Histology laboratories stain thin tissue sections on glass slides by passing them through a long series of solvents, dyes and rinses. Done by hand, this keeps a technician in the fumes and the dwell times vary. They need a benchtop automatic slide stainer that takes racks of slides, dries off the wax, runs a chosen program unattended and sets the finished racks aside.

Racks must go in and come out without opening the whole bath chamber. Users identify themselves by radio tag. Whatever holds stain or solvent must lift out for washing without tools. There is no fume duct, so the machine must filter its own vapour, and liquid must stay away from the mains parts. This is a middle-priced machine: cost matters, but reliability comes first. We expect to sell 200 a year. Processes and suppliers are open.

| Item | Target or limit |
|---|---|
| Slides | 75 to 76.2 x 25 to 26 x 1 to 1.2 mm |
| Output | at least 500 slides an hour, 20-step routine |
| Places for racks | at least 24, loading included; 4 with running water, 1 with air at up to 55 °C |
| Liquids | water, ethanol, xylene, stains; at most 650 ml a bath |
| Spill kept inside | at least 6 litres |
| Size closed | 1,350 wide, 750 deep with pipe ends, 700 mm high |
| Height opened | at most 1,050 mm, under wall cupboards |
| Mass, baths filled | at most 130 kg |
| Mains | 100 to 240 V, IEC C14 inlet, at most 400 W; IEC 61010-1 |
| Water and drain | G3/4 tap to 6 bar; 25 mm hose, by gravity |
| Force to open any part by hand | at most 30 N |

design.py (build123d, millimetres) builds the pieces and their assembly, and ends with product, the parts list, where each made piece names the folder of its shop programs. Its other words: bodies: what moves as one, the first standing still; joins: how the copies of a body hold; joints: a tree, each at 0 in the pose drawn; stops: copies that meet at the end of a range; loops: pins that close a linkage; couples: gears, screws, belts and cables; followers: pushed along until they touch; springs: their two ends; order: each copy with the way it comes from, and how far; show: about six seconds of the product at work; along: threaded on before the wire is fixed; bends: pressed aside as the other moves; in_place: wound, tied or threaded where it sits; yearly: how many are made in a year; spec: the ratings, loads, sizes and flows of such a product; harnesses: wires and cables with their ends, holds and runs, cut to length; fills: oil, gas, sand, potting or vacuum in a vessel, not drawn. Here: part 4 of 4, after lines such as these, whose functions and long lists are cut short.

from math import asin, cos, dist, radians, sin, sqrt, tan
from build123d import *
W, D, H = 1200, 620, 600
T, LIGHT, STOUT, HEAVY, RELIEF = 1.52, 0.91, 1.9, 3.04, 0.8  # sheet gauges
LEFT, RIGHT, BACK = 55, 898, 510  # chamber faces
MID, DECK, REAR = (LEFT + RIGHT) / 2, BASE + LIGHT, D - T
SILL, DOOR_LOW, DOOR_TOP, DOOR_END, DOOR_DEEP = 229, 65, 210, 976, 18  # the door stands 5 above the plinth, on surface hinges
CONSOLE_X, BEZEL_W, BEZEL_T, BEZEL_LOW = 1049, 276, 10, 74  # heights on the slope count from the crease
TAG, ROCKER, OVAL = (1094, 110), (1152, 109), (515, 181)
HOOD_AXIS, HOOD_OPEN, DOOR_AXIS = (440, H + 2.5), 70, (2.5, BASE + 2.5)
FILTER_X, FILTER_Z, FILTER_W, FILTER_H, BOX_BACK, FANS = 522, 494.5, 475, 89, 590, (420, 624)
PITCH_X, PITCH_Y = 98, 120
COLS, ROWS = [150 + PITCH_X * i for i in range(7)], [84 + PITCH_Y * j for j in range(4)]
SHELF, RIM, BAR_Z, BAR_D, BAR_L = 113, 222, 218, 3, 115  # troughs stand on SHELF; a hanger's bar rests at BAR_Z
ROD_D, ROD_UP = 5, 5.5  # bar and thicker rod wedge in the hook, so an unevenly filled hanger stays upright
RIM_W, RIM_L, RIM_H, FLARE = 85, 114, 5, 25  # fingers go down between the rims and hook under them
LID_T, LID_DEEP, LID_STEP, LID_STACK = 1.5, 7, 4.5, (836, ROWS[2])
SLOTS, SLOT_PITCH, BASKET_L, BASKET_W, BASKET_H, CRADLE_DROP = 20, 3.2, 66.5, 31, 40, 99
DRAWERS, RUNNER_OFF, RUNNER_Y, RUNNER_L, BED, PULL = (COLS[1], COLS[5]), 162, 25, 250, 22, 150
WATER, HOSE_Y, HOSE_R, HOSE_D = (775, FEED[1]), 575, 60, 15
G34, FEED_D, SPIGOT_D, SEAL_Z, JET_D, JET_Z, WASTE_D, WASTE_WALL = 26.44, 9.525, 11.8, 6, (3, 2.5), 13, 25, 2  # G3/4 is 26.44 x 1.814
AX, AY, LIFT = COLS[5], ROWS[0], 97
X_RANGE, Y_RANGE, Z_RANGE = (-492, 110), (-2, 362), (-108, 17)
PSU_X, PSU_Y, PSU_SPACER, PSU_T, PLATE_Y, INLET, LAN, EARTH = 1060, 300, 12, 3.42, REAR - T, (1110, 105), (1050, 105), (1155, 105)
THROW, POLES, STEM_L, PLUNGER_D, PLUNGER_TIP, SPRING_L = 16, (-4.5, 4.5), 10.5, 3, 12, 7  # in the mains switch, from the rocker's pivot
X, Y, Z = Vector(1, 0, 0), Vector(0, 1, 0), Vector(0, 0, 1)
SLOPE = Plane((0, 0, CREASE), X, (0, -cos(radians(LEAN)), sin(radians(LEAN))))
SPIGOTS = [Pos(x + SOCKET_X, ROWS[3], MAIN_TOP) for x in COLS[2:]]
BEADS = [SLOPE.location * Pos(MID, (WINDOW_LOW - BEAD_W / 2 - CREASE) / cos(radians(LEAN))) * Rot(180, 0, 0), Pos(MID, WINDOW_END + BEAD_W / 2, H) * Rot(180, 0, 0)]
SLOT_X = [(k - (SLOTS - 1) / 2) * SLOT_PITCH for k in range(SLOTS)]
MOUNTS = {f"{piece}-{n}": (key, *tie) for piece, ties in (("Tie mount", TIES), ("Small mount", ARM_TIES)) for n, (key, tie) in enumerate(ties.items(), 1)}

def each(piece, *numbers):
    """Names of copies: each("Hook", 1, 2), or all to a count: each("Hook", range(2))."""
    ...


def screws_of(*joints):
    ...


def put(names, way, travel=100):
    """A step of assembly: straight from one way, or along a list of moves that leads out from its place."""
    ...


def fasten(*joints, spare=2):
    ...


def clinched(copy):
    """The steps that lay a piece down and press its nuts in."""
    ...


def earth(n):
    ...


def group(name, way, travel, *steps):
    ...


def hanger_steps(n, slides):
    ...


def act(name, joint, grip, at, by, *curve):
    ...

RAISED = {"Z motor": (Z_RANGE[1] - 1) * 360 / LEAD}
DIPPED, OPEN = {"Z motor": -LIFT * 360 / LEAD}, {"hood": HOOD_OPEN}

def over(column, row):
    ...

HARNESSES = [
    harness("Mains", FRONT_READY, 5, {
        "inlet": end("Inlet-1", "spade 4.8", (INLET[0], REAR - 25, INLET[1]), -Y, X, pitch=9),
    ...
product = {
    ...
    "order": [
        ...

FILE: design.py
        *group("X axis", Y, 120, put("X beam-1", Z), put(each("Stand", 1, 2), -Z), *fasten("stand tops"), put(each("Grommet", 1, 2), X, 10), put("X rail-1", Z), *fasten("X rail"),
               put("X block-1", X, 200), put(each("X buffer", 1, 2), Z), put(["Motor plate-1", "Idler plate-1"], Z), put("Home sensor-1", Y),
               *fasten("X buffers", "motor plate", "idler plate", "X sensor"), put(["Motor-1", "Motor shaft-1"], -Z), *fasten("X motor"),
               put("Pulley-1", Z), put("Set screw-1", -Y, 10), put(["Idler hub-1", "Idler-1"], Z), *fasten("X idler"), {"put": ["X belt-1"], "in_place": "wound"}),
        *fasten("stand feet", "stand fronts"),
        *group("beam", [Z * 6, Y * 600], 0, put("Y beam-1", Z), put(["Y rail-1", "Y block-1"], -X), put(each("Buffer", 1, 2), -X), put("Home sensor-2", X),
               *group("sled", -Z, 100, put("Sled-1", Z), put(each("Dowel", range(4)), Z)),
               *fasten("Y rail", "Y buffers", "Y sensor", "beam"),
               *group("Y drive", Z, 60, put("Motor stand-1", Z), put(["Motor-2", "Motor shaft-2"], Z), *fasten("Y motor"), put("Pulley-2", -Z), put("Set screw-2", X, 10)),
               *fasten("motor stand"), put(["Idler hub-2", "Idler-2"], Z), *fasten("Y idler"), {"put": ["Y belt-1"], "in_place": "wound"}),
        *fasten("sled"), put("Belt cap-1", -Z, 30), put("Belt jaw-1", Y), put("Chain bracket-1", Y), *fasten("chain bracket", "X clamp"),
        put("Belt cap-2", Z), put("Belt jaw-2", -X),
        *group("column", -X, 100, put("Spine-1", Z), put(["Z rail-1", "Z block-1"], -X), put(each("Buffer", 3, 4), -X), *fasten("Z rail", "Z buffers"),
               put(["Z motor-1", "Lead screw-1"], Z, 160), *fasten("Z motor"), put("Home sensor-3", -Z, 20), *fasten("Z sensor"),
               *group("nut", [-Z * 127, X * 60], 0, put("Nut block-1", Z), put("Lead nut-1", Z), *fasten("lead nut")),  # wound up the screw
               put("Z carriage-1", -X), *fasten("Z carriage")),
        *fasten("spine", "Y clamp", spare=50), put("Front hook-1", -Y, 40), put("Rear hook-1", -X, 70), *fasten("front finger", "rear finger", "front nut", "rear nut", spare=20),
        put("X chain-1", [-X * 25, Y * 100]), put("Y chain-1", X, 40), *fasten("X chain fixed", "X chain moving", "Y chain fixed", "Y chain moving", spare=20),
        *[put(mount, normal, 20) for mount, (*_, normal, _) in MOUNTS.items()],
        put(each("Pillar", 1, 2), X, 50), put("Column cover-1", X, 70), *fasten("column cover"), put("Beam cover-1", X, 90), put(each("Spacer", 9, 10), -X, 30), *fasten("beam cover"),
        put("Drawer-1", Z, 30), *group("right drawer", Z, 30, put("Drawer-2", Z), put("Magnet arm-1", Z)), *fasten("drawer 1", "drawer 2"), put(each("Magnet", 1, 2), Z, 20),
        *group("water", Y, 80, put("Valve plate-1", Z), put("Valve-1", -Y), *fasten("valve")), *fasten("valve plate"),
        put("Hose clip-1", Y, 30), put("Hose clip-2", -X, 30), {"put": ["Feed hose-1"], "in_place": "threaded"},
        *group("services", Y, 80, *clinched("Service plate-1"), *earth(1), put("Inlet-1", Y), put("LAN socket-1", -Y), *fasten("inlet", "lan")), *fasten("service plate"),
        put(each("Supply spacer", range(3)), Z), *group("supply", Z, 100, put("Supply plate-1", Z), put("Supply-1", Z), *fasten("supply")), *fasten("supply plate"),
        put(each("Slit grommet", range(4)), -Y, 10),
        *group("top", Z, 100, *clinched("Top cover-1")), *fasten("top left", "top right", "top"),
        *group("cheek", -X, 80, put("Cheek-1", Z), *group("left frame", -X, 100, *clinched("Left frame-1"))), *fasten("cheek top", "cheek foot"),
        *group("console", X, 320, *clinched("Console-1"), *group("right frame", X, 100, *clinched("Right frame-1"), *earth(3)),
               put(each("Screen stud", range(4)) + each("Standoff", 7, 8, 9), SLOPE.z_dir),
               put("Bezel-1", Z - Y), put("Groove end-1", Y), put("Tag target-1", -Y), put("Tag reader-1", Y),
               put(["Switch-1", "Rocker-1", *each("Plunger", 1, 2), *each("Plunger spring", 1, 2), *each("Contact blade", 1, 2)], -Y),
               put(["Diffuser-1", "Touch panel-1"], -SLOPE.z_dir, 30), put(each("Screen nut", range(4)), -SLOPE.z_dir, 15), put("Light board-1", -SLOPE.z_dir, 30), *fasten("light")),
        *fasten("console top", "frame foot", "console foot"),
        *group("wax tray", Z, 150, put("Wax tray-1", Z), put("Oven baffle-1", Z)), put("Filter-1", [-Y * 135, Z * 200]), *fasten("filter"), put("Filter cover-1", [-Y * 120, Z * 200]),
        *group("door", -Y, 60, *clinched("Door-1"), put(each("Door lug", 1, 2), Y), put("Short pin-3", X, 30), put("Short pin-4", -X, 30), put(["Grip strip-1", "Magnet-3", *each("Door buffer", 1, 2)], Y),
               put("Oval-1", -Y), *[put([f"Hinge-{n}", f"Hinge leaf-{n}"], -Z) for n in (1, 2)], *fasten("door leaves")),
        put(screws_of("door hinges"), [Z * 90, Y * 20, Z * 200]),
        *[step for n, way in ((1, X), (2, -X)) for step in (put(f"Friction washer-{2 * n - 1}", way, 20), put(f"Stay-{n}", [way * 16, Y * 30, Z * 500]),
                                                           *[put(c, way, 20) for c in (f"Friction washer-{2 * n}", f"Wave washer-{n}", f"Stay nut-{n}")])],

        put(each("Clip", 3, 4), Z, 12), *group("lids", [Z * 20, -X * 4 * PITCH_X, Z * 130, -Y * 600], 0, *[put(lid, Z, 20) for lid in each("Lid", range(1, 20))]),
        put([*each("Trough", 5, 6, 12, 13, 19, 20), *each("Rinse trough", 4, 5)], [Z * 20, -X * 3 * PITCH_X, Z * 130, -Y * 600]),  # these pass under the arm
        put([*each("Trough", range(4), range(6, 11), range(13, 18)), *each("Rinse trough", range(3))], [Z * 150, -Y * 600]), put("Lid-1", Z, 30),
        *group("hanger 2", Z, 115, *hanger_steps(2, f"Slide-{SLOTS + 1}")), *group("hanger 1", [Z * 11, -X * 80], 0, *hanger_steps(1, each("Slide", range(SLOTS)))),
        *group("hood", Z - Y, 200, *clinched("Hood frame-1"), put("Hood rib-1", -X), put("Hood rib-2", X), put("Short pin-1", X, 30), put("Short pin-2", -X, 30),
               put(each("Pane stud", range(5)), SLOPE.z_dir), put("Pane-1", [-SLOPE.z_dir * 15, -Z * 20, (Y - Z) * 70]), *fasten("pane"),
               *[put(c, p.z_axis.direction, 20) for n, p in enumerate(BEADS, 1) for c in (f"Pane bead-{n}", each("Pane nut", range(5 * n - 5, 5 * n)))], put("Hood rail-1", -Y), put("Hood magnet-1", X),
               *[put([f"Hinge-{n}", f"Hinge leaf-{n}"], Z) for n in (3, 4)], *fasten("hood leaves")),
        *fasten("hood hinges"), *[put([f"Strut tube-{n}", f"Strut rod-{n}"], [X * reach, -Z * 260, Y * 550]) for n, reach in ((1, 230), (2, -45))],
        put(each("Clip", 1, 2, 5, 6), -Z, 12),
        put("Side panel-1", -X), put("Side panel-2", X), put("Rear cover-1", Y), *fasten("left panel", "right panel", "rear left", "rear right", "rear top"),
        put("Hose tail-1", Y),
    ],
    "harnesses": HARNESSES,
    "fills": [{"in": bath, "of": "water", "litres": 0.55} for bath in each("Trough", range(20)) + each("Rinse trough", range(1, 5))],
    "spec": {
        "size": [W, 670, H + BEZEL_T], "grams": 99000, "volts": 230, "watts": 260, "bar": 6, "hot": {"Heater-1": 90},
        "mates": [["Basket-1", "slide slot"], ["Valve-1", "G3/4"]],
        "wetted": ["Trough-1", "Rinse trough-1", "Basket-1", "Cradle-1", "Hanger strap-1"], "meets": ["water", "ethanol", "xylene"], "range_c": [10, 65],
        "flows": [{"of": "water", "bar": 1, "in": (WATER[0], PLATE_Y + 44, WATER[1]), "out": SPIGOTS[0].position + Z * JET_Z}],
        "work": [{"drive": f"{k} motor", "by": "motor", "out": out, "travel": span[1] - span[0], "newtons": push, "rated": torque}  # holding torque, of which about half is left at speed
                 for k, out, span, push, torque in (("X", "traverse", X_RANGE, 25, 400), ("Y", "reach", Y_RANGE, 15, 400), ("Z", "lift", Z_RANGE, 15, 60))],
        "acts": [
            act("lift the hood", "hood", "Hood frame-1", (MID, 8, SILL), ["Strut rod-1", "Strut rod-2"], (0, 9), (20, 5), (45, 0), (HOOD_OPEN, -4.5)),
            act("lift", "lid", "Lid-1", (COLS[0] + RIM_W / 2 + 1.5, ROWS[1], RIM + LID_T / 2), [], (0, 0.2), (30, 0.2)),
            act("lift", "trough", "Trough-9", (COLS[2] + RIM_W / 2, ROWS[1], RIM - 3), [], (0, 6.8), (115, 6.8)),
            act("pull a rinse trough off its spigot", "rinse trough", "Rinse trough-1", (COLS[2] - RIM_W / 2, ROWS[3], RIM - 3), [["O-ring-1", "Rinse trough-1"]],
                (0, 10), (2, 10), (4, 1), (130, 1)),
            act("key press", "power", "Rocker-1", (ROCKER[0], -6, ROCKER[1] + 14), [c for n in (1, 2) for c in (f"Plunger spring-{n}", [f"Plunger-{n}", f"Contact blade-{n}"])],
                (0, 5), (5, 4.4), (11, -1.8), (THROW, -2.2)),
            act("door", "door", "Door-1", (MID, 1, DOOR_TOP), [*each("Catch magnet", 1, 2), *each("Wave washer", 1, 2), *map(list, zip(each("Friction washer", range(4)), each("Stay", 1, 1, 2, 2)))],
                (0, 25), (1, 19), (10, 19), (45, 9), (90, -1)),
            *[act("drawer", f"drawer {n}", f"Drawer-{n}", (x, AY - PITCH_Y / 2 + 1 + T, SHELF - 12), ["bought latch"], (0, 12), (35, 17), (38, 3), (PULL, 3)) for n, x in enumerate(DRAWERS, 1)],
            act("lift", "hanger", "Hanger rod-2", (COLS[0], AY, BAR_Z + ROD_UP), [], (0, 2), (110, 2)),
            act("thin pick", "slide", f"Slide-{SLOTS + 1}", (COLS[0] + SLOT_X[0], AY - BASKET_W, BAR_Z - CRADLE_DROP + 72), [], (0, 0.05), (50, 0.05)),
            act("pull the filter cover off", "filter cover", "Filter cover-1", (FILTER_X, BACK - 10 - T, FILTER_Z + 34), ["Cover magnet-1", "Cover magnet-2"], (0, 24), (2, 7), (6, 1), (20, 1)),
        ],
    },
    "show": [
        {"light": True, "seconds": 0.3}, {"move": RAISED, "seconds": 0.3},
        {"move": over(2, 2), "seconds": 1}, {"move": DIPPED, "seconds": 1.3}, {"move": RAISED, "seconds": 1.3},
        {"move": over(5, 0), "seconds": 1}, {"move": {"door": 90, **OPEN}, "seconds": 1}, {"move": {"drawer 1": PULL}, "seconds": 0.6},
    ],
}
